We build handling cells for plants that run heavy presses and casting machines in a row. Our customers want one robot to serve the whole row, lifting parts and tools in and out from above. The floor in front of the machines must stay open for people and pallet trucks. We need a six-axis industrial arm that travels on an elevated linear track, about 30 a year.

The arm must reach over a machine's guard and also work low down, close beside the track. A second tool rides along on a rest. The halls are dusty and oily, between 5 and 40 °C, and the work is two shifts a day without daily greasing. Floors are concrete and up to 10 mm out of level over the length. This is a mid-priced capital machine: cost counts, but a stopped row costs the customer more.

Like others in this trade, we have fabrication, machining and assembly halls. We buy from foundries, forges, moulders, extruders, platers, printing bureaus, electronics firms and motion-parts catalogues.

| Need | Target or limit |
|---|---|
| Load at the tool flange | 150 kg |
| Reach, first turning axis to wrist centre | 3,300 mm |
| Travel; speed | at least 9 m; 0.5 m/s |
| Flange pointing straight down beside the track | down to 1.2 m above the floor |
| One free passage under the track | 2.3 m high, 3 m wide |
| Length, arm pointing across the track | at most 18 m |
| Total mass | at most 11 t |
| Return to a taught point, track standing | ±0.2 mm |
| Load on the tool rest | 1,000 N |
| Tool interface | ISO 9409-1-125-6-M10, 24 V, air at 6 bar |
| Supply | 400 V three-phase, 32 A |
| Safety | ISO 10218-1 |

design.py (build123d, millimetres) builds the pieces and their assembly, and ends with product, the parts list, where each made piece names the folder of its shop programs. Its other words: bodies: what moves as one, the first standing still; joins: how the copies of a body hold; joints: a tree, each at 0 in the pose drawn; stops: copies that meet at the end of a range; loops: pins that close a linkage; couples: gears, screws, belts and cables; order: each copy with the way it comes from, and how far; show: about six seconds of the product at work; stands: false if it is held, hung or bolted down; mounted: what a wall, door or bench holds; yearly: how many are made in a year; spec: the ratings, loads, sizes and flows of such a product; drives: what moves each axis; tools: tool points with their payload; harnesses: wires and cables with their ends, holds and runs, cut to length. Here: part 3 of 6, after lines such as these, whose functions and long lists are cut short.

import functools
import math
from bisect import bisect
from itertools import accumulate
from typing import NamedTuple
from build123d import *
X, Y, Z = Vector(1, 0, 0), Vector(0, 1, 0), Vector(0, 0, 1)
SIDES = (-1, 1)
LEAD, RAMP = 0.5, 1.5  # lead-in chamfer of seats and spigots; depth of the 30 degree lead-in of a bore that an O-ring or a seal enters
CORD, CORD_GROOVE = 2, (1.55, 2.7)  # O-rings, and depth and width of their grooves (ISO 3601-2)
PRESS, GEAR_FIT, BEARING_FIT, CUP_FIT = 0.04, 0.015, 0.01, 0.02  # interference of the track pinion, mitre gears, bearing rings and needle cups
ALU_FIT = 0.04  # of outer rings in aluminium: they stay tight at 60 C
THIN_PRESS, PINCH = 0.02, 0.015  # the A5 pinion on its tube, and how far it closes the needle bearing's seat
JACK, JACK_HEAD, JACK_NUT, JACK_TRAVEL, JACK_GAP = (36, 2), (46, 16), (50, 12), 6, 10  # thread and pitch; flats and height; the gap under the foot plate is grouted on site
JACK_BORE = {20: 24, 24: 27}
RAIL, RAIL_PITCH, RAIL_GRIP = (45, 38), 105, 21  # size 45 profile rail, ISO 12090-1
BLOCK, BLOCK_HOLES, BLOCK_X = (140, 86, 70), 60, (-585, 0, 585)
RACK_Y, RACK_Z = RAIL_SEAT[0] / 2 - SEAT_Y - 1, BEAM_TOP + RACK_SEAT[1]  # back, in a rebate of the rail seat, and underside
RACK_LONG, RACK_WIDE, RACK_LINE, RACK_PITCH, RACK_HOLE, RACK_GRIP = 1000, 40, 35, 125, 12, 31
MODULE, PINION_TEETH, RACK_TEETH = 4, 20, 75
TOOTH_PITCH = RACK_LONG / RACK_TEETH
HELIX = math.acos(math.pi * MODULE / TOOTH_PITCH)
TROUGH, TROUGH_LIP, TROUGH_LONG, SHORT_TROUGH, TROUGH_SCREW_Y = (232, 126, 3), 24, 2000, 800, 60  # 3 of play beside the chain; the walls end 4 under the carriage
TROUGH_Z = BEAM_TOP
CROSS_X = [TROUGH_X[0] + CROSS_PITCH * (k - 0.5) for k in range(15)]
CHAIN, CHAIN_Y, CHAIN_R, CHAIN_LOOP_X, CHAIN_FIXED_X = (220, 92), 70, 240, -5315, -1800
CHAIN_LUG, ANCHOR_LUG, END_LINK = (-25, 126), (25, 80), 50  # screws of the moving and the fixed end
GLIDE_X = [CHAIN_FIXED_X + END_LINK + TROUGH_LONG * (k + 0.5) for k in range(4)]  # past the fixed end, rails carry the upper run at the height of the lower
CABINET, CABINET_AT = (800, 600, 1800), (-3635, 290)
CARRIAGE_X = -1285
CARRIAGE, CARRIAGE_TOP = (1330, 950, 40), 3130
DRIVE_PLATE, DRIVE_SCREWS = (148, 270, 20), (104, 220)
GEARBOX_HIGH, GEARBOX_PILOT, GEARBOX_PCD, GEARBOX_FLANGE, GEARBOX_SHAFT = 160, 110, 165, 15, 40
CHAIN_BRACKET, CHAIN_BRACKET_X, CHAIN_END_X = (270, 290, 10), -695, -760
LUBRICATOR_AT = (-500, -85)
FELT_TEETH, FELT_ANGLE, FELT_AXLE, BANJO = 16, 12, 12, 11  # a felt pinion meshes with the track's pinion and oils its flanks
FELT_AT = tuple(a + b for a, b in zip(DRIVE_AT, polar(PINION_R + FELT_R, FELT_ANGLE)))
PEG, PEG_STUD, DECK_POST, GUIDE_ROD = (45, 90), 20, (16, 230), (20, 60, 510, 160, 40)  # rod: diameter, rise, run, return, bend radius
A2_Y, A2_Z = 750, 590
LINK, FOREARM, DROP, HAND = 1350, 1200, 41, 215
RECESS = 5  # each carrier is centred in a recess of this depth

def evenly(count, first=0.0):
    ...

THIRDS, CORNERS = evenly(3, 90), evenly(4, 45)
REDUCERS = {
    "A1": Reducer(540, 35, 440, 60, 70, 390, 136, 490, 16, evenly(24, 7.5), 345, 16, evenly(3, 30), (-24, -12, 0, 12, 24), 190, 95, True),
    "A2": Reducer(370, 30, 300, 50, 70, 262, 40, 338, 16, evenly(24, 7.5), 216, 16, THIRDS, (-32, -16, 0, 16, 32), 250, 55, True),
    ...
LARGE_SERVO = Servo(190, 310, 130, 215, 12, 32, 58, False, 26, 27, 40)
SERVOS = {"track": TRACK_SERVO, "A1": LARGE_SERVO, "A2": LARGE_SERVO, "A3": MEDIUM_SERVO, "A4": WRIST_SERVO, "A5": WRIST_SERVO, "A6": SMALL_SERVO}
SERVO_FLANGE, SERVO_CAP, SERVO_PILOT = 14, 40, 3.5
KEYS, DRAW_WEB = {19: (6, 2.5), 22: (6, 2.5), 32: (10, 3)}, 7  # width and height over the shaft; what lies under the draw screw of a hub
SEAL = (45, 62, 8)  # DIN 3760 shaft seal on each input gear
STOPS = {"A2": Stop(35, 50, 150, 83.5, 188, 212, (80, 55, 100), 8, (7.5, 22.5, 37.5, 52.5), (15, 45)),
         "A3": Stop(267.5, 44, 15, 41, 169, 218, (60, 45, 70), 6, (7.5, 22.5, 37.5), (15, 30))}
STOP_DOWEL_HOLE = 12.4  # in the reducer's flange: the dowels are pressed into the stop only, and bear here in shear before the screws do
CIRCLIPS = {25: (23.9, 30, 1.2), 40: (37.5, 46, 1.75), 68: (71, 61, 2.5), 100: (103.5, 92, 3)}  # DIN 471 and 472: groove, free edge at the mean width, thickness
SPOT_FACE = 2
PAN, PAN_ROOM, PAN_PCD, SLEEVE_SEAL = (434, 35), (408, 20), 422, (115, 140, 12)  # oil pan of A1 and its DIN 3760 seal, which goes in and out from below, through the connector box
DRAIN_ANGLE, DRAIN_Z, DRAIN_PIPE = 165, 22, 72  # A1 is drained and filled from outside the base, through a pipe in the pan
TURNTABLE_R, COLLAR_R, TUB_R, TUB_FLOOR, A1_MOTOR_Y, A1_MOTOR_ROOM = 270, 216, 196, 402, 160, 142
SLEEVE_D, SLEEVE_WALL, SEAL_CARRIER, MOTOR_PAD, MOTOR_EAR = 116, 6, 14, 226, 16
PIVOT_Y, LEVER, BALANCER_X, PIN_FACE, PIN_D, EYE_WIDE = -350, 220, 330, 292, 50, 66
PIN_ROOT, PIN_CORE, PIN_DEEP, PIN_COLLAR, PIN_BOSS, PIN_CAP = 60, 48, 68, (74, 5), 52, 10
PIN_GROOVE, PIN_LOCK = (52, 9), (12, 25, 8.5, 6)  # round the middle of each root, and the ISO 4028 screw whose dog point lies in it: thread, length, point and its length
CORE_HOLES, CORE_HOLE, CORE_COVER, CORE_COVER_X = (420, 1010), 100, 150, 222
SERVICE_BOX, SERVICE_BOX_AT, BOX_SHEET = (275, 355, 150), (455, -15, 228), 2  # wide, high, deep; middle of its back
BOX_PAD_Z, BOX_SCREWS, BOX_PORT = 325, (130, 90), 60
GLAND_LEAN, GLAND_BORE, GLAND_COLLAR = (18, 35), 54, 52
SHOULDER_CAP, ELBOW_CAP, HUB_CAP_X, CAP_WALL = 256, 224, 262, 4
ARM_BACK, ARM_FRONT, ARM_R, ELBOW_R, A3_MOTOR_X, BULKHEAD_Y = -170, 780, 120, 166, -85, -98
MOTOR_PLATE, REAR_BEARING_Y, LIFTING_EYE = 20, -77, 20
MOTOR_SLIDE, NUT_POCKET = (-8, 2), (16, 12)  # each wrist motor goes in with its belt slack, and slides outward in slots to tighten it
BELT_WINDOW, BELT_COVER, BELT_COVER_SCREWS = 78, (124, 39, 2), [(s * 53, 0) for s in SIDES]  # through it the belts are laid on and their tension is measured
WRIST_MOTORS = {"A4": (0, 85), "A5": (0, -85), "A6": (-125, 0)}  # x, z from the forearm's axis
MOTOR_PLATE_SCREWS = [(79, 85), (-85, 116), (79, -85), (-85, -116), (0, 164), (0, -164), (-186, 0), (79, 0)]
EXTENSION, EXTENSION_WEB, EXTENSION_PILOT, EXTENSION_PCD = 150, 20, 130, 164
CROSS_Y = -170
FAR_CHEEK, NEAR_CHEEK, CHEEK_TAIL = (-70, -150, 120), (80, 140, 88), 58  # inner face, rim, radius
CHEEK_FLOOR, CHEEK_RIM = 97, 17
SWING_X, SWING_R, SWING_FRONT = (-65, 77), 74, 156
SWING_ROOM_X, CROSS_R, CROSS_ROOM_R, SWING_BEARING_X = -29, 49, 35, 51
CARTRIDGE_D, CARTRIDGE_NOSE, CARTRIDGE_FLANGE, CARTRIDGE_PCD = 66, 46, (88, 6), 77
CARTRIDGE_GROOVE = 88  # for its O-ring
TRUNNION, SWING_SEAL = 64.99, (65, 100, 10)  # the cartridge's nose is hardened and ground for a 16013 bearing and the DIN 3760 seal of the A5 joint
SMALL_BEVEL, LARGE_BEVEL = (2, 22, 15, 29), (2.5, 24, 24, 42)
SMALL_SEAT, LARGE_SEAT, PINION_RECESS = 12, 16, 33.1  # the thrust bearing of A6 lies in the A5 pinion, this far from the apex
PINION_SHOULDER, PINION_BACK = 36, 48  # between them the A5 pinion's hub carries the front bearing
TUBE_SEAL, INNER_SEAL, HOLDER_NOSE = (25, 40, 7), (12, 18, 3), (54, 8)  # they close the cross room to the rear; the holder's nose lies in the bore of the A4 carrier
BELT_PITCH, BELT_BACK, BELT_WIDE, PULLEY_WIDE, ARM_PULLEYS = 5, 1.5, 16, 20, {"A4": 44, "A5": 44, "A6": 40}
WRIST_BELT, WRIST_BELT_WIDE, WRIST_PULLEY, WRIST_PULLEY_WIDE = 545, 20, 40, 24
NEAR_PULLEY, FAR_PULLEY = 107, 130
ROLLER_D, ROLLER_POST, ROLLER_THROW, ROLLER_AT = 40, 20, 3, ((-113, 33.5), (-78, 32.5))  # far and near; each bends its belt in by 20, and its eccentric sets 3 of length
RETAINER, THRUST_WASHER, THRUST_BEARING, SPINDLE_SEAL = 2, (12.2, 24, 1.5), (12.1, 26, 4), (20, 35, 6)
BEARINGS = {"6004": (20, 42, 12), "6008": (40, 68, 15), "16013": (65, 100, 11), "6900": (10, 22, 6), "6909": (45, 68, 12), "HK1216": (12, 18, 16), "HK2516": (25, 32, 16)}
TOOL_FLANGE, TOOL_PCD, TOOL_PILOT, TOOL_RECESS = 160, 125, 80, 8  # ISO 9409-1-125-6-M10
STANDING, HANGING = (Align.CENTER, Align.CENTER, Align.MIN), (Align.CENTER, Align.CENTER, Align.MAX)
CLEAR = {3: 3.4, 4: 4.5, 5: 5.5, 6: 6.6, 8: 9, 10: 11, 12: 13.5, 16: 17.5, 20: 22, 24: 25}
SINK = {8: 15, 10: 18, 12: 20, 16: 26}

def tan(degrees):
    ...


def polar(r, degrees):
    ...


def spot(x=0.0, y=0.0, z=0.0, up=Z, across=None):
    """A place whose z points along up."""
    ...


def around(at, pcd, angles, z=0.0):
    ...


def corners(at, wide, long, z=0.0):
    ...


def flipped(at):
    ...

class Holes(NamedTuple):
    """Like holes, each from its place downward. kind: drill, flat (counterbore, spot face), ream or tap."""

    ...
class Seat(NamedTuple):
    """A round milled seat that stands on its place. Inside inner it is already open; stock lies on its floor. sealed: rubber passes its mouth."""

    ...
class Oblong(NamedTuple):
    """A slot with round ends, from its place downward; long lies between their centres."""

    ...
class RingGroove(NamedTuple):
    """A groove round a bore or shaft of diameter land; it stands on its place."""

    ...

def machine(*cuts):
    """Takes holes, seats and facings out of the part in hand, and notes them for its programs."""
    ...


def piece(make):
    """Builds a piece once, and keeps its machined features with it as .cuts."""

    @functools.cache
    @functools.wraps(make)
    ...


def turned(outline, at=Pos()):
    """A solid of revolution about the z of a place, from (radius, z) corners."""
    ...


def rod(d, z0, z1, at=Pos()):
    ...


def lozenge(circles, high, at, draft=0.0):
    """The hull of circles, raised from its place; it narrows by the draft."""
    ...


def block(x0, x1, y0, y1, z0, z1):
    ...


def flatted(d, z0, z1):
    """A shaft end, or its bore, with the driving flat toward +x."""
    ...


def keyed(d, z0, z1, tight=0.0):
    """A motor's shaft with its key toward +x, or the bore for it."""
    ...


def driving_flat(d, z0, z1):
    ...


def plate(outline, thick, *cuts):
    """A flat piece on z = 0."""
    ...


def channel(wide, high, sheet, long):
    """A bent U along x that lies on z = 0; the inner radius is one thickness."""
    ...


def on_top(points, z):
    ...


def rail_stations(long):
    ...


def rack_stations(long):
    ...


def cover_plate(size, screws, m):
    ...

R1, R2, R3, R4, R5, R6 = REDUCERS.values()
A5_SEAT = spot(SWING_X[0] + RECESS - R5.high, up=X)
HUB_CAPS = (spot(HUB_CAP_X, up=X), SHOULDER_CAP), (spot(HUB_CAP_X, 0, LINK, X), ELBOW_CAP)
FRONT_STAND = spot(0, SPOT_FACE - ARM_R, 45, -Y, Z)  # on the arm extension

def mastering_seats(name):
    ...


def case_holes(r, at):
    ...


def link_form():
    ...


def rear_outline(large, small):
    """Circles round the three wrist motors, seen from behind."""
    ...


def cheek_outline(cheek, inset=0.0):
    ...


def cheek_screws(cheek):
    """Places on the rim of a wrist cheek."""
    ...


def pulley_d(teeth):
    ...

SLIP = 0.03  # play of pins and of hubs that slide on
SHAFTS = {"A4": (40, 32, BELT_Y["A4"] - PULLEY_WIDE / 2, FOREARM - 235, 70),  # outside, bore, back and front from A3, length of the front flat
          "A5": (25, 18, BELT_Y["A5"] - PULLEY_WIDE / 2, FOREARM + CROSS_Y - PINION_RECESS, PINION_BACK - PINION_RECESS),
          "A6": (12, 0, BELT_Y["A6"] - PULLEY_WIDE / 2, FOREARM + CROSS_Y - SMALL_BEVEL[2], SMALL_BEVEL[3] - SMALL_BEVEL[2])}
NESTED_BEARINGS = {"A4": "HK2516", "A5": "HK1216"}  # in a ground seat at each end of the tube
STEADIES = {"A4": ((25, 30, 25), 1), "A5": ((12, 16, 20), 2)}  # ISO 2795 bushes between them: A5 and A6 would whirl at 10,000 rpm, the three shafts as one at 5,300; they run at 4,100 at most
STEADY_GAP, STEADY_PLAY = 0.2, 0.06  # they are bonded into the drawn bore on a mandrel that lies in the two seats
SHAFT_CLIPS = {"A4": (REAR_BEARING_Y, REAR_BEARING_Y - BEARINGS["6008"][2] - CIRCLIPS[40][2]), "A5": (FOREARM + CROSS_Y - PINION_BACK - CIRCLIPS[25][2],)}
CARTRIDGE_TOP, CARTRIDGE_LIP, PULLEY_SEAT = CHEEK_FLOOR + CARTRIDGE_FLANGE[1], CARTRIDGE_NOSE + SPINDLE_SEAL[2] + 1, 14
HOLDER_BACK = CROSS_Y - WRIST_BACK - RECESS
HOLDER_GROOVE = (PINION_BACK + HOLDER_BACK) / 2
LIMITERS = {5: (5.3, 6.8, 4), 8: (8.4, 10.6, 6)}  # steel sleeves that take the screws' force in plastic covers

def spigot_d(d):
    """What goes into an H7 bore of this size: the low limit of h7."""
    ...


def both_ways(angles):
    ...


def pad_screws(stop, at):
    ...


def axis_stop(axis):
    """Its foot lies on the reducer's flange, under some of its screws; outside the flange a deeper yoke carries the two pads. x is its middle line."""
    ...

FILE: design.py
@piece
def make_a3_stop():
    return axis_stop("A3")


@piece
def make_core_cover():
    with BuildSketch() as outline:
        Circle(CORE_COVER / 2)
        with PolarLocations(CORE_COVER / 2 - 10, 4, 45):
            Circle(CLEAR[6] / 2, mode=Mode.SUBTRACT)
    return plate(outline.sketch, 2)


def hub_cap(seat, bore):
    d = bore - 0.5
    with BuildPart() as cap:
        add(rod(d, 0, 130, seat))
        add(link_form(), mode=Mode.INTERSECT)
        add((rod(d - 2 * CAP_WALL, 0, 130, seat) - rod(24, 0, 130, seat)) & (Pos(-CAP_WALL) * link_form()), mode=Mode.SUBTRACT)
        add([rod(LIMITERS[8][1] + 0.4, 0, 6, seat), rod(SINK[8], 6, 130, seat)], mode=Mode.SUBTRACT)
    return cap.part


@piece
def make_shoulder_cap():
    return hub_cap(*HUB_CAPS[0])


@piece
def make_elbow_cap():
    return hub_cap(*HUB_CAPS[1])


BOX_INLET = spot(-70, -SERVICE_BOX[1] / 2, 90, -Y)
BOX_PLUGS = [spot(-SERVICE_BOX[0] / 2, y, z, -X) for y in (-140, -85) for z in (35, 85)] + [spot(-20, SERVICE_BOX[1] / 2, 55, Y)]
LID_SCREWS = [spot(a * 90, b * (SERVICE_BOX[1] / 2 + BOX_SHEET), SERVICE_BOX[2] - 12, Y * b) for b in SIDES for a in SIDES]
VALVE, VALVE_AT, VALVE_SCREWS = (130, 40, 115), Pos(-40, -25, BOX_SHEET), [(-75, 0), (75, 0)]
VALVE_PORTS = [spot(x, s * (VALVE[1] / 2 + 6), 90, Y * s) for s, xs in ((-1, (-42, -18)), (1, (22, 46))) for x in xs]
CLINCH_HOLE = 5.4
CLINCH_NUTS = [flipped(p * Pos(0, 0, -2 * BOX_SHEET)) for p in LID_SCREWS] + [flipped(VALVE_AT * p) for p in on_top(VALVE_SCREWS, -BOX_SHEET)]
BOX_BACK = Pos(0, BOX_PAD_Z - SERVICE_BOX_AT[2])


@piece
def make_service_box():
    wide, high, deep = SERVICE_BOX
    with BuildPart() as box:
        add(channel(high, deep, BOX_SHEET, wide - 4 * BOX_SHEET))
        add(Rot(0, 0, 90) * channel(wide, deep, BOX_SHEET, high - 4 * BOX_SHEET))
        for places, d in (([BOX_BACK], BOX_PORT), ([BOX_BACK * Pos(-BOX_SCREWS[0] / 2)], 16), (corners(BOX_BACK, *BOX_SCREWS), CLEAR[8]), ([BOX_INLET], GLAND_BORE), (BOX_PLUGS, 20.5), (CLINCH_NUTS, CLINCH_HOLE)):
            with Locations(*places):
                Cylinder(d / 2, 2 * BOX_SHEET, mode=Mode.SUBTRACT)
    return box.part


@piece
def make_service_lid():
    wide, high, _ = SERVICE_BOX
    with BuildPart() as lid:
        add(channel(high + 2 * BOX_SHEET, 26, BOX_SHEET, wide))
        with Locations(*[spot(p.position.X, 0, 12 + 2 * BOX_SHEET, Y) for p in LID_SCREWS[:2]]):
            Hole(CLEAR[5] / 2)
    return lid.part


def motor_slide(axis, z):
    """The place of a wrist motor on the motor plate, with x the way that tightens its belt."""
    return spot(*WRIST_MOTORS[axis], z, across=Vector(*WRIST_MOTORS[axis]))


@piece
def make_motor_plate():
    middle, stroke = Pos(sum(MOTOR_SLIDE) / 2), MOTOR_SLIDE[1] - MOTOR_SLIDE[0]
    with BuildPart() as part:
        add(lozenge(rear_outline(93, 75), MOTOR_PLATE, Pos()))
        add([lozenge(rear_outline(BELT_WINDOW / 2, 0)[::2], MOTOR_PLATE, Pos()), rod(BELT_WINDOW + 2, 0, MOTOR_PLATE, motor_slide("A6", 0) * middle)], mode=Mode.SUBTRACT)
        for axis in WRIST_MOTORS:
            servo = SERVOS[axis]
            machine(*[Seat(motor_slide(axis, MOTOR_PLATE - 4) * Pos(x), servo.pilot + 1, 4, 66) for x in MOTOR_SLIDE])
            for screw in around(motor_slide(axis, 0) * middle, servo.pcd, CORNERS):
                machine(Oblong(flipped(screw), stroke + 4, *NUT_POCKET), Oblong(flipped(screw), stroke - 2, 10, MOTOR_PLATE))
        machine(Holes(on_top(MOTOR_PLATE_SCREWS, MOTOR_PLATE), CLEAR[8], MOTOR_PLATE), Holes(on_top(BELT_COVER_SCREWS, MOTOR_PLATE), 4, 9, "tap", True))
    return part.part


@piece
def make_belt_cover():
    return cover_plate(BELT_COVER, BELT_COVER_SCREWS, 4)


@piece
def make_arm_extension():
    pilot, bore = spigot_d(EXTENSION_PILOT) / 2, R4.body / 2
    with BuildPart() as extension:
        add(turned([(45, -6), (pilot - LEAD, -6), (pilot, LEAD - 6), (pilot, 0), (ARM_R - 2, 0), (ARM_R, 2), (ARM_R, 88), (ARM_R - 2, 90), (ARM_R - 2, EXTENSION),
                    (bore + LEAD, EXTENSION), (bore, EXTENSION - LEAD), (bore, EXTENSION_WEB), (45, EXTENSION_WEB)]))
        machine(Holes(around(spot(up=-Z), EXTENSION_PCD, evenly(12, 15)), CLEAR[12], EXTENSION_WEB), case_holes(R4, spot(z=EXTENSION)), mastering_seats("Arm extension"),
                Holes([FRONT_STAND * Pos(0, 0, SPOT_FACE)], SINK[16], SPOT_FACE, "flat", True), Holes([FRONT_STAND], 12, ARM_R - SPOT_FACE - bore + 1, "tap"))
    return extension.part


def cup_stations(axis):
    """In the A5 tube a seal lies in front of the cup."""
    return SHAFTS[axis][2], SHAFTS[axis][3] - BEARINGS[NESTED_BEARINGS[axis]][2] - INNER_SEAL[2] * (axis == "A5")


def steady_stations(axis):
    ((_, _, long), count), (_, _, back, front, _) = STEADIES[axis], SHAFTS[axis]
    return [back + (k + 1) * (front - back) / (count + 1) - long / 2 for k in range(count)]


def tube_bore(axis):
    return STEADIES[axis][0][1] + STEADY_GAP


def cup_seats(axis):
    """Diameter, from and to."""
    _, bore, back, front, _ = SHAFTS[axis]
    return [(bore, back, back + BEARINGS[NESTED_BEARINGS[axis]][2]), (bore + PINCH * (axis == "A5"), cup_stations(axis)[1], front)]


def wrist_shaft(axis):
    d, bore, back, front, flat = SHAFTS[axis]
    with BuildPart() as shaft:
        add(rod(d + BEARING_FIT * bool(bore), back, front))
        if bore:
            groove, _, thick = CIRCLIPS[d]
            add(rod(tube_bore(axis), back, front), mode=Mode.SUBTRACT)
            ends = Holes([spot(z=back, up=-Z), spot(z=front)], bore - 0.5, front - cup_stations(axis)[1] + 2, blind=True)  # run-out for the grinding wheel
            machine(ends)
            with Locations(*[place * Pos(0, 0, -ends.depth) for place in ends.places]):
                Cone(0, ends.d / 2, 0.3 * ends.d, align=HANGING, mode=Mode.SUBTRACT)
            add([rod(*seat) for seat in cup_seats(axis)], mode=Mode.SUBTRACT)
            machine(*[RingGroove(spot(z=z - 0.05), groove, thick + 0.1, d) for z in SHAFT_CLIPS[axis]])
        machine(driving_flat(d, back, back + PULLEY_WIDE), driving_flat(d, front - flat, front))
    return shaft.part


@piece
def make_a4_shaft():
    return wrist_shaft("A4")


@piece
def make_a5_shaft():
    return wrist_shaft("A5")


@piece
def make_a6_shaft():
    return wrist_shaft("A6")


def bevel_shaft(bevel, seat, pulley, *more):
    """z runs from the apex of its bevel gear."""
    _, _, front, back = bevel
    journal, _, wide = BEARINGS["6004"]
    end, inner, outer = pulley + WRIST_PULLEY_WIDE, CARTRIDGE_LIP + wide, CARTRIDGE_TOP - wide
    with BuildPart() as shaft:
        for d, z0, z1 in ((seat, front, inner), (journal + BEARING_FIT, back, pulley), (journal + 5, inner, outer), (PULLEY_SEAT, outer, end), *more):
            add(turned([(0, z0), (d / 2 - LEAD, z0), (d / 2, z0 + LEAD), (d / 2, z1 - LEAD), (d / 2 - LEAD, z1), (0, z1)]))
        machine(driving_flat(seat, front, back), driving_flat(PULLEY_SEAT, pulley, end))
    return shaft.part


@piece
def make_a6_bevel_shaft():
    with BuildPart() as shaft:
        add(bevel_shaft(SMALL_BEVEL, SMALL_SEAT, NEAR_PULLEY))
        machine(Holes([spot(z=NEAR_PULLEY + WRIST_PULLEY_WIDE)], 6, 14, "tap", True))
    return shaft.part


@piece
def make_idler_shaft():
    nose, _, wide = BEARINGS["6900"]
    return bevel_shaft(SMALL_BEVEL, SMALL_SEAT, NEAR_PULLEY, (nose + BEARING_FIT, SWING_ROOM_X - wide + 1, SMALL_BEVEL[2] + 1))


@piece
def make_a5_bevel_shaft():
    return bevel_shaft(LARGE_BEVEL, LARGE_SEAT, FAR_PULLEY)


def cord_groove(bore, z):
    """For the O-ring of a spigot in that bore; z is its middle."""
    deep, wide = CORD_GROOVE
    return RingGroove(spot(z=z - wide / 2), bore - 2 * deep, wide, bore)


@piece
def make_cartridge():
    nose, r, seat, rim = TRUNNION / 2, spigot_d(CARTRIDGE_D) / 2, (BEARINGS["6004"][1] - BEARING_FIT) / 2, CARTRIDGE_FLANGE[0] / 2
    with BuildPart() as cartridge:
        add(turned([(SPINDLE_SEAL[1] / 2, CARTRIDGE_NOSE + LEAD), (SPINDLE_SEAL[1] / 2 + LEAD, CARTRIDGE_NOSE), (nose - 2, CARTRIDGE_NOSE), (nose, CARTRIDGE_NOSE + 4), (nose, SWING_X[1] + 1), (r, SWING_X[1] + 2), (r, CHEEK_FLOOR), (rim, CHEEK_FLOOR), (rim, CARTRIDGE_TOP),
                    (seat + LEAD, CARTRIDGE_TOP), (seat, CARTRIDGE_TOP - LEAD), (seat, CARTRIDGE_LIP), (SPINDLE_SEAL[1] / 2, CARTRIDGE_LIP)]))
        machine(Holes(around(spot(z=CARTRIDGE_TOP), CARTRIDGE_PCD, CORNERS), CLEAR[5], CARTRIDGE_FLANGE[1]), cord_groove(CARTRIDGE_D, CARTRIDGE_GROOVE))
    return cartridge.part


@piece
def make_seal_holder():
    """z runs from the apex of the A5 pinion, whose thrust it takes from the outer ring to the A4 carrier."""
    outside, seat, (nose, long) = BEARINGS["6909"][1], TUBE_SEAL[1] / 2, HOLDER_NOSE
    r, front, end = spigot_d(outside - ALU_FIT) / 2, PINION_BACK, HOLDER_BACK + long
    mouth = end - 1.5 - TUBE_SEAL[2] - RAMP
    with BuildPart() as holder:
        add(turned([(r - 4, front), (r - LEAD, front), (r, front + LEAD), (r, HOLDER_BACK), (nose / 2, HOLDER_BACK), (nose / 2, end - LEAD), (nose / 2 - LEAD, end), (seat - 4, end),
                    (seat - 4, end - 1.5), (seat, end - 1.5), (seat, mouth + RAMP), (seat + RAMP * tan(30), mouth), (r - 10, mouth), (r - 4, front + 1)]))
        machine(cord_groove(outside, HOLDER_GROOVE))
    return holder.part


@piece
def make_bearing_retainer():
    """It takes the bevel gear's thrust from the outer ring."""
    with BuildSketch() as outline:
        Circle(CARTRIDGE_FLANGE[0] / 2)
        Circle(BEARINGS["6004"][1] / 2 - 2.5, mode=Mode.SUBTRACT)
        with PolarLocations(CARTRIDGE_PCD / 2, 4, 45):
            Circle(CLEAR[5] / 2, mode=Mode.SUBTRACT)
    return plate(outline.sketch, RETAINER)


def wrist_cover(cheek, high, edge):
    rim = cheek[1]
    way = math.copysign(1, rim)
    with BuildPart() as cover:
        add(lozenge(cheek_outline(cheek, 2), way * high, spot(rim, up=X)))
        fillet(cover.faces().sort_by(Axis((0, 0, 0), X * way))[-1].edges(), edge)
        add(lozenge(cheek_outline(cheek, CHEEK_RIM + 2), way * (high - CAP_WALL), spot(rim, up=X)), mode=Mode.SUBTRACT)
        with Locations(*[p * Pos(0, 0, high) for p in cheek_screws(cheek)]):
            CounterBoreHole(LIMITERS[5][1] / 2 + 0.2, 4.6, high - LIMITERS[5][2])
    return cover.part


@piece
def make_near_wrist_cover():
    return wrist_cover(NEAR_CHEEK, 36, 22)


@piece
def make_far_wrist_cover():
    return wrist_cover(FAR_CHEEK, 12, 7)


@piece
def make_tool_flange():
    """z = 0 is the carrier's face."""
    thick, r, recess = HAND - SWING_FRONT - R6.high, TOOL_FLANGE / 2, R6.carrier / 2
    face, floor = spot(z=thick), thick - TOOL_RECESS
    screws = around(spot(z=floor), R6.out_pcd, R6.out_angles)
    with BuildPart() as flange:
        add(turned([(12, 0), (recess, 0), (recess, LEAD - RECESS), (recess + LEAD, -RECESS), (r - 1, -RECESS), (r, 1 - RECESS), (r, thick - 1), (r - 1, thick),
                    (TOOL_PILOT / 2 + LEAD, thick), (TOOL_PILOT / 2, thick - LEAD), (TOOL_PILOT / 2, floor), (12, floor)]))
        machine(Holes(screws, CLEAR[8], floor), Holes(screws, 14, 8, "flat", True),
                Holes(around(face, TOOL_PCD, evenly(6)), 10, thick + RECESS, "tap"), Holes(around(face, TOOL_PCD, [90]), 10, thick + RECESS, "ream"), mastering_seats("Tool flange"))
    return flange.part


# ---------------------------------------------------------------- bought parts

HEADS = {3: (5.5, 2.5), 4: (7, 3), 5: (8.5, 4), 6: (10, 5), 8: (13, 6), 10: (16, 8), 12: (18, 10), 16: (24, 14)}  # ISO 4762: head, key
HEXAGONS = {20: (30, 12.5, 18), 24: (36, 15, 21.5)}  # ISO 4017 and 4032: flats, head, nut
WASHERS = {20: (21, 37, 3), 24: (25, 44, 4)}  # ISO 7089


def hexagon(flats, z0, z1):
    return Solid.extrude(Face(Wire.make_polygon([(*polar(flats / math.sqrt(3), a), z0) for a in evenly(6)])), Z * (z1 - z0))


@functools.cache
def make_screw(standard, m, long):
    with BuildPart() as screw:
        Cylinder(m / 2, long, align=HANGING)
        if standard == "ISO4017":
            add(hexagon(HEXAGONS[m][0], 0, HEXAGONS[m][1]))
        elif standard == "ISO4026":
            add(hexagon(m / 2, -0.4 * m, 0), mode=Mode.SUBTRACT)
        elif standard == "ISO7380":
            add(turned([(0, 0), (0.875 * m, 0), (0.875 * m, 0.1 * m), (0.72 * m, 0.33 * m), (0.4 * m, 0.55 * m), (0, 0.55 * m)]))
            add(hexagon(0.6 * m, 0.2 * m, m), mode=Mode.SUBTRACT)
        else:
            Cylinder(HEADS[m][0] / 2, m, align=STANDING)
            add(hexagon(HEADS[m][1], 0.45 * m, m), mode=Mode.SUBTRACT)
    return screw.part


@functools.cache
def make_nut(m):
    with BuildPart() as nut:
        add(hexagon(HEXAGONS[m][0], 0, HEXAGONS[m][2]))
        Hole(m / 2)
    return nut.part


def jack_length(thick):
    return JACK_GAP + thick + JACK_NUT[1] + JACK_TRAVEL


def make_jack_screw(m, thick):
    """It stands on its tip, and levels a plate of that thickness round a stud of that thread."""
    long = jack_length(thick)
    with BuildPart() as screw:
        add([rod(JACK[0], 0, long), hexagon(JACK_HEAD[0], long, long + JACK_HEAD[1])])
        Hole(JACK_BORE[m] / 2)
    return screw.part


def make_thin_nut(m, flats, high):
    with BuildPart() as nut:
        add(hexagon(flats, 0, high))
        Hole(m / 2)
    return nut.part


def make_lock_nut(m):
    flats, high, collar = {6: (10, 5.2, 7), 10: (16, 8.4, 11.4)}[m]  # ISO 7040
    with BuildPart() as nut:
        add([hexagon(flats, 0, high), rod(0.93 * flats, high, collar)])
        Hole(m / 2)
    return nut.part


def make_clinch_nut():
    with BuildPart() as nut:
        add([rod(7.9, 0, 2), rod(CLINCH_HOLE, -0.9, 0)])
        Hole(2)
    return nut.part


@functools.cache
def make_ring(bore, outside, wide):
    with BuildPart() as ring:
        Cylinder(outside / 2, wide, align=STANDING)
        if bore:
            Hole(bore / 2)
    return ring.part


def make_bearing_ring(name, outer):
    bore, outside, wide = BEARINGS[name]
    land = bore + 0.32 * (outside - bore)
    return make_ring(land + 0.2, outside, wide) if outer else make_ring(bore, land, wide)


def make_needle_bearing(name):
    bore, outside, wide = BEARINGS[name]
    return make_ring(bore + BEARING_FIT + SLIP, outside + CUP_FIT, wide)


def make_steady_bush(bore, outside, long):
    return make_ring(bore + STEADY_PLAY, outside, long)


def make_shaft_seal(bore, outside, wide):
    """Its rubber jacket is 0.3 over the bore; the lip is drawn as it sits"""
    return make_ring(bore, outside + 0.3, wide)


def make_o_ring(bore):
    with BuildPart() as ring:
        Torus((bore + CORD) / 2, CORD / 2)
    return ring.part


def make_stud_part(d, high, m, long, bore=0):
    """A round body over z = 0 with a threaded stud under it: buffer, oil plug, spacer."""
    with BuildPart() as part:
        Cylinder(d / 2, high, align=STANDING)
        chamfer(part.edges().sort_by(Axis.Z)[-1], min(d, high) / 8)
        Cylinder(m / 2, long, align=HANGING)
        if bore:
            add(rod(bore, 2, high), mode=Mode.SUBTRACT)
    return part.part


def make_stop_pad(axis):
    """Cast on to a steel plate, as thick as the two screws that hold it."""
    stop = STOPS[axis]
    wide, thick, long = stop.pad
    with BuildPart() as pad:
        Box(wide, thick, long + stop.m, align=STANDING)
        fillet(pad.edges().filter_by(Axis.Z), 3)
        with Locations(*pad_screws(stop, Pos(0, 0, long + stop.m))):
            CounterBoreHole(CLEAR[stop.m] / 2, HEADS[stop.m][0] / 2 + 0.5, long)
    return pad.part


def make_pin_lock():
    m, long, dog, dog_long = PIN_LOCK
    with BuildPart() as screw:
        add([make_screw("ISO4026", m, long - dog_long), rod(dog, -long, dog_long - long)])
    return screw.part


def make_taper_plug(m, long):
    """DIN 906: it seals in its thread; the taper is left out"""
    return make_screw("ISO4026", m, long)


def make_drain_pipe():
    with BuildPart() as pipe:
        add([rod(12, -10, 0), rod(15, 0, DRAIN_PIPE - 16), hexagon(13, DRAIN_PIPE - 16, DRAIN_PIPE)])
        add(rod(8, -10, DRAIN_PIPE - 4), mode=Mode.SUBTRACT)
    return pipe.part


def make_circlip(size):
    groove, edge, thick = CIRCLIPS[size]
    with BuildPart() as clip:
        add(make_ring(*sorted((groove, edge)), thick))
        Box(size, size / 6, 2 * thick, align=(Align.MIN, Align.CENTER, Align.CENTER), mode=Mode.SUBTRACT)
    return clip.part


def make_square_nut():
    with BuildPart() as nut:
        Box(13, 13, 6.5, align=STANDING)  # DIN 557 M8
        Hole(4)
    return nut.part


def make_rail(long):
    """It stands on z = 0."""
    wide, high = RAIL
    with BuildPart() as rail:
        with BuildSketch(Plane.YZ):
            Rectangle(wide, high, align=(Align.CENTER, Align.MIN))
            with Locations(*[(s * (wide / 2 + 3), high / 2) for s in SIDES]):
                RegularPolygon(10, 6, rotation=30, mode=Mode.SUBTRACT)
        extrude(amount=long / 2 - 0.1, both=True)
        with Locations(*[(x, 0, high) for x in rail_stations(long)]):
            CounterBoreHole(7, SINK[12] / 2, high - RAIL_GRIP, high)
    return rail.part


def make_guide_block():
    long, wide, high = BLOCK
    with BuildPart() as part:
        add(block(-49, 49, -wide / 2, wide / 2, 9.5, high))
        add(block(-long / 2, long / 2, 1 - wide / 2, wide / 2 - 1, 10, high - 2))  # end caps with wipers
        Box(long, RAIL[0] + 0.1, RAIL[1] + 0.05, align=STANDING, mode=Mode.SUBTRACT)
        with Locations(*corners(spot(z=high), BLOCK_HOLES, BLOCK_HOLES)):
            Hole(5, 17)
    return part.part


def make_rack():
    """Its back lies on y = 0 and its teeth point to +y."""
    lean, backlash = RACK_WIDE * math.tan(HELIX), 0.15
    flank = tan(20) / math.cos(HELIX)
    edge = [((k + 0.5) * TOOTH_PITCH + s * (TOOTH_PITCH / 4 - backlash - h * flank), RACK_LINE + h)
            for k in range(-40, 40) for s, h in ((-1, -1.25 * MODULE), (-1, MODULE), (1, MODULE), (1, -1.25 * MODULE))]
    outline = Face(Wire.make_polygon([(x - lean / 2, y) for x, y in [(edge[0][0], 0), (edge[-1][0], 0), *edge[::-1]]]))
    with BuildPart() as rack:
        add(Solid.extrude(outline, (lean, 0, RACK_WIDE)))
        Box(RACK_LONG - 0.2, 100, 100, mode=Mode.INTERSECT)
        with Locations(*[(x, RACK_HOLE, RACK_WIDE) for x in rack_stations(RACK_LONG)]):
            CounterBoreHole(5, SINK[8] / 2, RACK_WIDE - RACK_GRIP, RACK_WIDE)
    return rack.part


def involute(r, pitch_r, teeth, pressure, backlash):
    """Half the angle that a tooth takes at radius r."""
    unroll = lambda a: math.tan(a) - a
    base = pitch_r * math.cos(pressure)
    return math.pi / (2 * teeth) - backlash / pitch_r + unroll(pressure) - unroll(math.acos(min(base / r, 1)))


def toothed(teeth, flank):
    """A wheel's outline from the (radius, half angle) points of one flank, root first; a tooth lies on +x."""
    one = [(r, -a) for r, a in flank] + flank[::-1]
    return Wire.make_polygon([polar(r, turn + math.degrees(a)) for turn in evenly(teeth) for r, a in one])


def helical(teeth, hand):
    """A wheel that fits the rack (hand 1) or its pinion (-1); half-way up, a tooth lies on +x."""
    pitch_r, pressure = teeth * TOOTH_PITCH / math.tau, math.atan(tan(20) / math.cos(HELIX))
    twist = hand * math.degrees(RACK_WIDE * math.tan(HELIX) / pitch_r)
    flank = [(r, involute(r, pitch_r, teeth, pressure, 0.05)) for r in (pitch_r + MODULE * h for h in (-1.25, -0.7, 0, 0.5, 1))]
    return Solid.extrude_linear_with_rotation(Rot(0, 0, -twist / 2) * Face(toothed(teeth, flank)), (0, 0, 0), Z * RACK_WIDE, twist)


def make_pinion():
    with BuildPart() as pinion:
        add(helical(PINION_TEETH, 1))
        add(flatted(GEARBOX_SHAFT - PRESS, 0, RACK_WIDE), mode=Mode.SUBTRACT)
    return pinion.part


def make_felt_pinion():
    with BuildPart() as pinion:
        add(helical(FELT_TEETH, -1))
        add(rod(FELT_AXLE + 0.1, 0, RACK_WIDE), mode=Mode.SUBTRACT)
    return pinion.part


def make_felt_axle():
    """Its stud clamps the oil pipe's eye under the carriage, and its bores lead the oil into the felt."""
    low = RACK_Z - CARRIAGE_TOP + CARRIAGE[2]
    ports = (-BANJO / 2, low + RACK_WIDE / 2)
    with BuildPart() as axle:
        add([rod(10, -BANJO, 16), hexagon(17, low + RACK_WIDE + 0.3, -BANJO), rod(FELT_AXLE, low - 1, -BANJO), rod(24, low - 3, low - 0.1)])
        add([rod(4, *ports), *[rod(3, -FELT_AXLE, FELT_AXLE, spot(z=z, up=Y)) for z in ports]], mode=Mode.SUBTRACT)
    return axle.part


def make_bevel_gear(bevel, bore):
    """A mitre gear with its apex at the origin; the teeth end on the front and back cones."""
    module, teeth, front, back = bevel
    r, lean = module * teeth / 2, math.sqrt(0.5)
    flank = []
    for h in (-1.25 * module, -0.5 * module, 0.2 * module, 0.9 * module):
        half = involute(r / lean + h, r / lean, teeth / lean, math.radians(20), 0.12) * (r / lean + h)
        flank.append(((r + h * lean) * r / (r - h * lean), half / (r + h * lean)))
    tip, dish, hub = r + 0.9 * module * lean, 0.8 * module, 0.7 * r
    with BuildPart() as gear:
        add(Solid.make_loft([Pos(0, 0, z) * toothed(teeth, [(a * z / r, b) for a, b in flank]) for z in (front, r + module)], True))
        add(turned([(0, front + dish), (front - dish, front + dish), (front + 1, front - 1), (tip - 0.05, front - 1), (tip - 0.05, 2 * r - tip + 0.05), (0, 2 * r)]), mode=Mode.INTERSECT)
        add(rod(2 * hub, r, back))
        add(flatted(bore - GEAR_FIT, front, back), mode=Mode.SUBTRACT)
    return gear.part


def make_bevel_pinion():
    journal, tube = BEARINGS["6909"][0], SHAFTS["A5"][0]
    with BuildPart() as pinion:
        add([make_bevel_gear(LARGE_BEVEL, LARGE_SEAT), rod(journal + 5, PINION_SHOULDER - 5, PINION_SHOULDER), rod(journal + BEARING_FIT, PINION_SHOULDER, PINION_BACK)])
        add([rod(THRUST_BEARING[1] + 7, 0, SMALL_BEVEL[3] + 1), rod(THRUST_BEARING[1] + 1, 0, PINION_RECESS), flatted(tube - THIN_PRESS, 0, PINION_BACK)], mode=Mode.SUBTRACT)
    return pinion.part


def bush_cone(shaft, wide):
    return Solid.make_cone(shaft / 2 + 4, shaft / 2 + 4 + wide * tan(4), wide)


def toothed_rim(teeth, wide):
    """It has one flange; the two of a belt face opposite ways."""
    with BuildPart() as rim:
        with BuildSketch():
            Circle(pulley_d(teeth) / 2)
            with PolarLocations(pulley_d(teeth) / 2, teeth):
                Rectangle(2.2, 3.2, mode=Mode.SUBTRACT)
        extrude(amount=wide)
        Cylinder(pulley_d(teeth) / 2 + 2.5, 1.5, align=STANDING)
    return rim.part


def make_pulley(teeth, wide, shaft):
    with BuildPart() as pulley:
        add(toothed_rim(teeth, wide))
        add(bush_cone(shaft, wide), mode=Mode.SUBTRACT)
    return pulley.part


def make_taper_bush(wide, shaft):
    """Slit; its two screws draw it into the pulley and clamp it on the shaft."""
    with BuildPart() as bush:
        add(bush_cone(shaft, wide))
        add([keyed(shaft, 0, wide, BEARING_FIT) if shaft in KEYS else flatted(shaft - BEARING_FIT, 0, wide), block(-shaft, 0, -0.5, 0.5, 0, wide)], mode=Mode.SUBTRACT)
        add([Pos(0, s * (shaft / 2 + 3)) * hexagon(2.5, wide - 3, wide) for s in SIDES], mode=Mode.SUBTRACT)
    return bush.part


def pulley_station(axis):
    """How far a wrist motor's pulley lies from its flange."""
    return SHAFTS[axis][2] - ARM_BACK + MOTOR_PLATE


def make_hub_pulley(axis):
    """From the motor's flange face."""
    z = pulley_station(axis)
    with BuildPart() as pulley:
        add([Pos(0, 0, z) * toothed_rim(ARM_PULLEYS[axis], PULLEY_WIDE), rod(40, 20, z)])
        add(keyed_bore(SERVOS[axis], z + PULLEY_WIDE), mode=Mode.SUBTRACT)
    return pulley.part


def make_roller(pulley):
    """z = 0 is the foot of its post; the roller stands off the screw by its throw."""
    z0, z1 = pulley - CHEEK_FLOOR + 1, pulley - CHEEK_FLOOR + WRIST_PULLEY_WIDE - 1
    with BuildPart() as roller:
        add([rod(ROLLER_POST, 0, z0), rod(ROLLER_D, z0, z1, Pos(ROLLER_THROW))])
        add([rod(CLEAR[6], 0, z1), hexagon(12, roller_grip(pulley), z1)], mode=Mode.SUBTRACT)
    return roller.part


def roller_grip(pulley):
    return 5 * round((pulley - CHEEK_FLOOR + 15) / 5)


def make_belt(teeth, wide, centres, roller=None):
    """The belt's back; its teeth are left out"""

    def loop(off):
        circles = [(x, 0, pulley_d(teeth) / 2 + off) for x in (0, centres)]
        if roller:
            circles.append((*roller, off - BELT_BACK - ROLLER_D / 2))
        return lozenge(circles, wide, Pos(0, 0, -wide / 2))

    with BuildPart() as belt:
        add(loop(BELT_BACK))
        add(loop(0.05), mode=Mode.SUBTRACT)
    return belt.part


def make_wrist_belt(side):
    y, z = ROLLER_AT[side > 0]
    return make_belt(WRIST_PULLEY, WRIST_BELT_WIDE, -CROSS_Y, (y - CROSS_Y, z))


def servo_sockets(s):
    """The mouths of the angled power and resolver sockets."""
    x, z = s.square / 2 + 18, SERVO_CAP - s.long + 22
    return [spot(x, y, z + 25) for y in (17, -17)] if s.forward else [spot(x + (s.plug - 23) / 2, 25, z + 40, Y), spot(x, 25, z, Y)]

def make_servo_case(s):
    half = s.square / 2
    with BuildPart() as case:
        with BuildSketch() as flange:
            Rectangle(s.square, s.square)
            Circle(s.pcd / 2 + 1.2 * s.m, mode=Mode.INTERSECT)
            with PolarLocations(s.pcd / 2, 4, 45):
                Circle(CLEAR[s.m] / 2, mode=Mode.SUBTRACT)
        extrude(amount=-SERVO_FLANGE)
        with BuildSketch():
            Rectangle(s.square - 2, s.square - 2)
            Rectangle(s.pcd - 2 * s.m, s.pcd - 2 * s.m, 45, mode=Mode.INTERSECT)
        extrude(amount=SERVO_CAP - s.long)
        add(turned([(0, -s.long), (0.62 * half, -s.long), (0.75 * half, 8 - s.long), (0.8 * half, SERVO_CAP - s.long), (0, SERVO_CAP - s.long)]))
        Cylinder(spigot_d(s.pilot) / 2, SERVO_PILOT, align=STANDING)
        for mouth, d in zip(servo_sockets(s), (s.plug + 3, 26)):
            add(rod(d, -38, 0, mouth))
            add(mouth * block(-d / 2 - 9, 0, -12, 12, -37, -13))
            add(rod(d - 4, -12, 0, mouth) - rod(d - 9, -12, 0, mouth), mode=Mode.SUBTRACT)
        add(turned([(0, 6 - s.long), (0.5 * half, 6 - s.long), (0.5 * half, SERVO_CAP + 6 - s.long), (0.85 * half, SERVO_CAP + 6 - s.long), (0.85 * half, -22),
                    (s.shaft / 2 + 3.03, -22), (s.shaft / 2 + 3.03, SERVO_PILOT), (0, SERVO_PILOT)]), mode=Mode.SUBTRACT)
    return case.part


def make_servo_inside(s, which):
    """Stator, spring brake or resolver."""
    back = SERVO_CAP + 6 - s.long
    outside, bore, z0, z1 = {"stator": (0.85, 0.5 * s.square + 1, back + 40, -24), "brake": (0.85, s.shaft + 7, back, back + 32), "resolver": (0.5, s.shaft + 7, back - 30, back - 10)}[which]
    with BuildPart() as part:
        add(rod(outside * s.square, z0, z1))
        add(rod(bore, z0, z1), mode=Mode.SUBTRACT)
    return part.part


def make_servo_rotor(s):
    with BuildPart() as rotor:
        add(rod(s.shaft + 6, 12 - s.long, SERVO_PILOT))
        add(rod(0.5 * s.square, SERVO_CAP + 50 - s.long, -28))
        add(keyed(s.shaft, SERVO_PILOT, s.reach))
        add(rod(8, s.reach - 20, s.reach), mode=Mode.SUBTRACT)
    return rotor.part


def make_gearbox_case():
    s = SERVOS["track"]
    with BuildPart() as case:
        with BuildSketch():
            RectangleRounded(140, 140, 10)
            with PolarLocations(GEARBOX_PCD / 2, 4, 45):
                Circle(CLEAR[10] / 2, mode=Mode.SUBTRACT)
        extrude(amount=GEARBOX_FLANGE)
        add(turned([(0, -12), (spigot_d(GEARBOX_PILOT) / 2, -12), (spigot_d(GEARBOX_PILOT) / 2, 0), (62, 0), (62, 50), (70, 52), (70, 95), (66, 97), (66, 120), (0, 120)]))
        with BuildSketch(Plane.XY.offset(GEARBOX_HIGH)):
            RectangleRounded(s.square, s.square, 20)
            with PolarLocations(s.pcd / 2, 4, 45):
                Circle(s.m / 2, mode=Mode.SUBTRACT)
            with PolarLocations(GEARBOX_PCD / 2, 4, 45):  # ways for the key
                Circle(9, mode=Mode.SUBTRACT)
        extrude(amount=-40)
        add(turned([(0, -12), (25.03, -12), (25.03, 40), (52, 40), (52, GEARBOX_HIGH - 4), (s.pilot / 2, GEARBOX_HIGH - 4), (s.pilot / 2, GEARBOX_HIGH), (0, GEARBOX_HIGH)]), mode=Mode.SUBTRACT)
    return case.part


def make_gearbox_output():
    end = RACK_Z - CARRIAGE_TOP - DRIVE_PLATE[2]
    with BuildPart() as output:
        add([rod(100, 40.1, 88), rod(50, -14, 41), rod(GEARBOX_SHAFT + 4, end + RACK_WIDE, -14), flatted(GEARBOX_SHAFT, end, end + RACK_WIDE)])
        add([rod(25, 60, 88), rod(12, end, end + 28)], mode=Mode.SUBTRACT)
    return output.part


def keyed_bore(s, long):
    """Keyed seat of a hub that a screw draws on to the end of a motor's shaft."""
    return [keyed(s.shaft, 0, s.reach, BEARING_FIT), rod(CLEAR[8], s.reach, long), rod(14, s.reach + DRAW_WEB, long + 1)]


def make_input_gear(long, collar=None, gear=28):
    """A reducer's input gear, from the motor's flange face: sleeve for the shaft, land for the seal behind a 20 degree lead-in, stem and gear."""
    s, r = LARGE_SERVO, SEAL[0] / 2
    land = lambda z0, z1: turned([(0, z0), (r, z0), (r, z1 - 6), (r - 6 * tan(20), z1), (0, z1)])
    with BuildPart() as part:
        add([land(SERVO_PILOT + 1, s.reach + 6), rod(gear, s.reach, long)])
        if collar:
            add(land(collar - 6, collar + SEAL[2] + 7))
        add(keyed_bore(s, long), mode=Mode.SUBTRACT)
    return part.part


def reducer_levels(r):
    """The z at which the first main bearing, the discs, the second main bearing and the seal begin, and the case ends."""
    low, top = -r.spigot, r.high - 8
    room = top - 6 - low
    return low, low + 0.3 * room, low + 0.7 * room, top - 6, top


def crank_places(r):
    return around(Pos(), r.bore + 0.52 * (r.carrier - r.bore), [a + 60 for a in r.posts])


def carrier_posts(r, z0, z1, play=0.0):
    posts = []
    for post in r.posts:
        with BuildSketch(Plane.XY.offset(z0)) as outline:
            arc = Edge.make_three_point_arc(*[polar(r.out_pcd / 2, post + a) for a in (r.spread[0], 0, r.spread[-1])])
            SlotArc(arc, 1.5 * r.out_m + 2 * play)
        posts.append(Solid.extrude(outline.sketch.face(), Z * (z1 - z0)))
    return posts


PAN_THREADS = around(spot(z=-R1.spigot, up=-Z), PAN_PCD, evenly(12))


def make_reducer_case(r):
    low, discs, upper, _, top = reducer_levels(r)
    body, seat, pins = spigot_d(r.body) / 2, r.carrier / 2 + 8, r.carrier / 2 + 1
    with BuildPart() as case:
        add(turned([(seat, low), (body - 1, low), (body, low + 1), (body, 0), (r.d / 2, 0), (r.d / 2, r.flange), (body, r.flange), (body, top - 1), (body - 1, top), (seat, top),
                    (seat, upper), (pins, upper), (pins, discs), (seat, discs)]))
        with Locations(*around(Pos(), r.pcd, r.angles)):
            Hole(CLEAR[r.m] / 2)
        if r is R1:
            add([rod(6, -12, 0, p) for p in PAN_THREADS], mode=Mode.SUBTRACT)
        for stop in (stop for axis, stop in STOPS.items() if r is REDUCERS[axis]):
            with Locations(*around(Rot(0, 0, stop.middle), r.pcd, both_ways(stop.dowels), r.flange)):
                Hole(STOP_DOWEL_HOLE / 2)
    return case.part


def make_main_bearing(r):
    low, discs, *_ = reducer_levels(r)
    return make_ring(r.carrier + 0.04, r.carrier + 16, discs - low)


def make_reducer_carrier(r):
    low, discs, upper, _, _ = reducer_levels(r)
    d, pilot = r.carrier - SLIP, spigot_d(r.carrier) / 2
    with BuildPart() as carrier:
        add([rod(d, low, discs), turned([(0, upper), (d / 2, upper), (d / 2, r.high - 7), (pilot, r.high - 7), (pilot, r.high - 1), (pilot - 1, r.high), (0, r.high)]),
             *carrier_posts(r, discs, upper)])
        Hole(r.bore / 2)
        if r.through:
            with Locations(*[flipped(p) for p in around(Pos(), r.out_pcd, r.out_angles, low)]):
                CounterBoreHole(CLEAR[r.out_m] / 2, SINK[r.out_m] / 2, r.out_m + 1)
        else:
            with Locations(*around(Pos(), r.out_pcd, r.out_angles, r.high)):
                Hole(r.out_m / 2, 1.75 * r.out_m)
        if r.cranks:
            add([rod(30.1, low, upper + 8, p) for p in crank_places(r)], mode=Mode.SUBTRACT)
        if r is R1:  # room for the centre gear and the motor's pinion
            add([rod(2 * A1_MOTOR_Y - 24, r.high - 20, r.high), rod(34, r.high - 20, r.high, Pos(0, A1_MOTOR_Y))], mode=Mode.SUBTRACT)
    return carrier.part


def make_cycloid_disc(r):
    """Drawn in the middle of its orbit"""
    _, discs, upper, _, _ = reducer_levels(r)
    thick = (upper - discs) / 2 - 0.5
    with BuildPart() as disc:
        with BuildSketch():
            Circle(r.carrier / 2 + 0.5)
            with PolarLocations(r.carrier / 2 + r.carrier / 100, 29):
                Circle(r.carrier / 34, mode=Mode.SUBTRACT)
            Circle(r.bore / 2 + 3, mode=Mode.SUBTRACT)
        extrude(amount=thick)
        add(carrier_posts(r, 0, thick, 1), mode=Mode.SUBTRACT)
        if r.cranks:
            add([rod(30.1, 0, thick, p) for p in crank_places(r)], mode=Mode.SUBTRACT)
    return disc.part


def make_crankshaft(r):
    """With its spur gear, which is drawn at the root of its teeth"""
    low, _, upper, _, _ = reducer_levels(r)
    sun = r.bore - 1 if r is R1 else 28
    with BuildPart() as crank:
        add([rod(30, low - 18, upper + 8), rod(2 * crank_places(r)[0].position.length - sun - 1, low - 16, low - 4)])
    return crank.part


def make_centre_gear():
    with BuildPart() as gear:
        add([rod(R1.bore - 0.1, -R1.spigot - 16, R1.high - 4), rod(2 * A1_MOTOR_Y - 29, R1.high - 19.9, R1.high - 4)])
        Hole(SLEEVE_D / 2 + 2)
    return gear.part


def make_eccentric_shaft(r):
    """The input of a wrist reducer."""
    _, discs, upper, _, _ = reducer_levels(r)
    with BuildPart() as shaft:
        add([rod(r.bore - 0.1, -r.spigot, r.high - 10), rod(r.bore + 5.9, discs + 0.1, upper - 0.1)])
        if r is R4:
            add(flatted(SHAFTS["A4"][0] + BEARING_FIT + SLIP, -r.spigot, r.high), mode=Mode.SUBTRACT)
        elif r is R5:
            z = -FAR_PULLEY - A5_SEAT.position.X
            add([rod(20, z, 0), flatted(PULLEY_SEAT, z - WRIST_PULLEY_WIDE, z)])
        else:
            z = NEAR_PULLEY - SWING_FRONT
            add(rod(23, z, 0))
            add([flatted(PULLEY_SEAT, z, z + WRIST_PULLEY_WIDE + 1), rod(CLEAR[6], z, 0), rod(11, -r.spigot, r.high)], mode=Mode.SUBTRACT)
    return shaft.part


BALANCER_LONG = A2_Y - LEVER - PIVOT_Y


def balancer_eye(d):
    return rod(d, 0, EYE_WIDE, spot(PIN_FACE + PIN_COLLAR[1] + 0.5 - BALANCER_X, up=X))


def make_balancer_cylinder():
    """About its rear pivot, with manifold and gas bottle."""
    along = spot(up=Y)
    with BuildPart() as cylinder:
        add([balancer_eye(112), rod(64, 30, 62, along), rod(84, 62, 545, along), lozenge(((0, 0, 58), (0, -145, 68)), 45, along * Pos(0, 0, 500))])
        add([rod(150, 315, 490, along * Pos(0, -145)), rod(60, 480, 505, along * Pos(0, -145))])
        with Locations(along * Pos(0, -145, 315)):
            Sphere(75, arc_size2=0, align=HANGING)
        add([rod(64.1, 58, 530, along), rod(36.1, 500, 545, along), rod(PIN_D + 0.02, -60, 60, spot(up=X))], mode=Mode.SUBTRACT)
    return cylinder.part


def make_balancer_rod():
    """About its eye, with piston and bellows."""
    along = spot(up=Y)
    with BuildPart() as part:
        add([balancer_eye(84), rod(36, 66 - BALANCER_LONG, -30, along), rod(64, 64 - BALANCER_LONG, 92 - BALANCER_LONG, along)])
        add(turned([(0, -320), *[(34 if k % 2 else 27, -320 + 12 * k) for k in range(23)], (0, -56)], along))
        add(rod(PIN_D + 0.02, -60, 60, spot(up=X)), mode=Mode.SUBTRACT)
    return part.part


CHAIN_LOW = TROUGH_Z + TROUGH[2] + CHAIN[1] / 2
CHAIN_END_Z = CARRIAGE_TOP + 38
CHAIN_MOVING_X = CARRIAGE_X + CHAIN_END_X


def chain_side(off):
    """The line at a distance from the chain's middle: lower run, loop, the sag on to the lower run, the rise to the carriage."""
    glide, sag_r, rise_r = CHAIN_LOW + CHAIN[1] + 3, 350, 900
    sag = math.degrees(math.acos(1 - (CHAIN_LOW + 2 * CHAIN_R - glide) / (CHAIN_R + sag_r)))
    rise = math.degrees(math.acos(1 - (CHAIN_END_Z - glide) / (2 * rise_r)))
    landed, lifted = CHAIN_LOOP_X + polar(CHAIN_R + sag_r, sag)[1], CHAIN_MOVING_X - 60 - polar(2 * rise_r, rise)[1]
    arc = lambda x, z, r, a, b: Edge.make_three_point_arc(*[Vector(x, z) + Vector(*polar(r, t)) for t in (a, (a + b) / 2, b)])
    return [Edge.make_line((CHAIN_FIXED_X, CHAIN_LOW - off), (CHAIN_LOOP_X, CHAIN_LOW - off)), arc(CHAIN_LOOP_X, CHAIN_LOW + CHAIN_R, CHAIN_R + off, 270, 90 - sag),
            arc(landed, glide + sag_r, sag_r - off, 270 - sag, 270), Edge.make_line((landed, glide + off), (lifted, glide + off)),
            arc(lifted, glide + rise_r, rise_r - off, 270, 270 + rise), arc(CHAIN_MOVING_X - 60, CHAIN_END_Z - rise_r, rise_r + off, 90 + rise, 90),
            Edge.make_line((CHAIN_MOVING_X - 60, CHAIN_END_Z + off), (CHAIN_MOVING_X, CHAIN_END_Z + off))]


def make_drag_chain():
    wide, high = CHAIN

    def band(half, across):
        a, b = chain_side(half), chain_side(-half)
        face = Face(Wire([*a, *b, Edge.make_line(a[0] @ 0, b[0] @ 0), Edge.make_line(a[-1] @ 1, b[-1] @ 1)]))
        return Solid.extrude(Plane.XZ.offset(across / 2) * face, Y * across)

    with BuildPart() as chain:
        add(band(high / 2, wide))
        add(band(high / 2 - 8, wide - 30), mode=Mode.SUBTRACT)
        add([Pos(0, 0, CHAIN_LOW - high / 2) * block(CHAIN_LOOP_X - 300, CHAIN_FIXED_X, -half, half, 0, deep) for half, deep in ((wide / 2 - 15, 12), (40, 70))], mode=Mode.SUBTRACT)
        add([Pos(CHAIN_MOVING_X, 0, CARRIAGE_TOP + CHAIN_BRACKET[2]) * lug for lug in chain_lugs()])
    return chain.part


def chain_lugs():
    return [block(-50, 0, s * (CHAIN[0] / 2 + 12) - 12, s * (CHAIN[0] / 2 + 12) + 12, 0, 4) - rod(CLEAR[6], 0, 4, Pos(CHAIN_LUG[0], s * CHAIN_LUG[1])) for s in SIDES]


def make_chain_anchor():
    """The chain's last link, flush with the lower run; its feet are screwed to the trough."""
    wide, high = CHAIN
    with BuildPart() as anchor:
        add(block(0, END_LINK, -wide / 2, wide / 2, 0, high))
        add([block(0, END_LINK, 15 - wide / 2, wide / 2 - 15, 4, high - 8), block(0, END_LINK, -65, 65, 0, 4)], mode=Mode.SUBTRACT)
        for s in SIDES:
            at = Pos(ANCHOR_LUG[0], s * ANCHOR_LUG[1])
            add([rod(CLEAR[6], 0, 4, at), rod(14, high - 8, high, at)], mode=Mode.SUBTRACT)
    return anchor.part


def make_glide_rail():
    """It stands against the trough's wall at +y, and the trough's screws hold its foot."""
    wall, high, half = TROUGH[0] / 2 - TROUGH[2], CHAIN[1], TROUGH_LONG / 2 - 1
    with BuildPart() as rail:
        with BuildSketch(Plane.YZ):
            Polygon((50, 0), (wall - 4, 0), (wall, 4), (wall, high), (wall - 30, high), (wall - 30, high - 10), (wall - 4, high - 10), (wall - 4, 6), (wall - 7, 3), (50, 3), align=None)
        extrude(amount=half, both=True)
        chamfer(rail.edges().group_by(Axis.Z)[-1].filter_by(Axis.Y), 2)
        with Locations(*[(s * (x - GLIDE_X[0]), TROUGH_SCREW_Y) for x in CROSS_X if abs(x - GLIDE_X[0]) < half for s in SIDES]):
            Hole(CLEAR[6] / 2)
    return rail.part


def make_cabinet():
    with BuildPart() as cabinet:
        Box(*CABINET, align=STANDING)
        fillet(cabinet.edges().filter_by(Axis.Z), 4)
    return cabinet.part


def make_lubricator():
    with BuildPart() as part:
        add(turned([(0, -20), (8, -20), (8, 0), (20, 0), (20, 110), (38, 125), (38, 255), (30, 272), (0, 278)]))
    return part.part


def make_lube_pipe():
    """From a banjo under the lubricator to an eye on the felt pinion's axle"""
    eye = Vector(*FELT_AT) - Vector(*LUBRICATOR_AT)
    along = spot(z=-BANJO / 2, up=eye.normalized(), across=Z)
    with BuildPart() as pipe:
        add([rod(16, 0, 12), hexagon(22, -BANJO, 0), rod(6, 0, eye.length, along), rod(19, -BANJO, 0, Pos(eye))])
        add([rod(5, -9, 12), rod(4, 0, eye.length, along), rod(10.2, -BANJO, 0, Pos(eye)), rod(13, 3 - BANJO, -3, Pos(eye))], mode=Mode.SUBTRACT)
    return pipe.part


def make_clamp_lever():
    with BuildPart() as lever:
        add([rod(24, 0, 30), rod(10, -16, 0), rod(16, 0, 55, spot(z=20, up=-X)), rod(16, -60, 28, Pos(-50))])
    return lever.part


def make_ball_knob():
    with BuildPart() as knob:
        Sphere(22)
        Hole(GUIDE_ROD[0] / 2 + 0.06)
    return knob.part


def make_hose_clamp(bore, reach, m, stud, wide):
    """A two-part ring on a stem; the hose runs along x."""
    with BuildPart() as clamp:
        add([rod(m, -stud, 0), rod(2 * m, 0, reach), rod(bore + 20, -wide / 2, wide / 2, spot(z=reach, up=X))])
        add(rod(bore, -wide, wide, spot(z=reach, up=X)), mode=Mode.SUBTRACT)
    return clamp.part


def barbs(r, long):
    """The side of a push-in spigot, from its tip; the last barb lies just behind a sheet."""
    return [(r - 1, -long), *[(r + out, -BOX_SHEET - 0.2 - z - back) for z in range(0, long - 7, 8)[::-1] for out, back in ((0, 4), (0.8, 0), (0, 0))], (r, 0)]


def make_blanking_plug():
    with BuildPart() as plug:
        add(turned([(0, -8), *barbs(10.25, 8), (14, 0), (14, 3.5), (13.5, 4), (0, 4)]))
    return plug.part


def make_hose_gland(conduit, long):
    bore, spigot = conduit / 2, GLAND_BORE / 2
    with BuildPart() as gland:
        add(turned([(bore, -long), *barbs(spigot, long), (spigot + 5, 0), (spigot + 5, 12), (spigot + 2, 16), (bore, 16)]))
    return gland.part
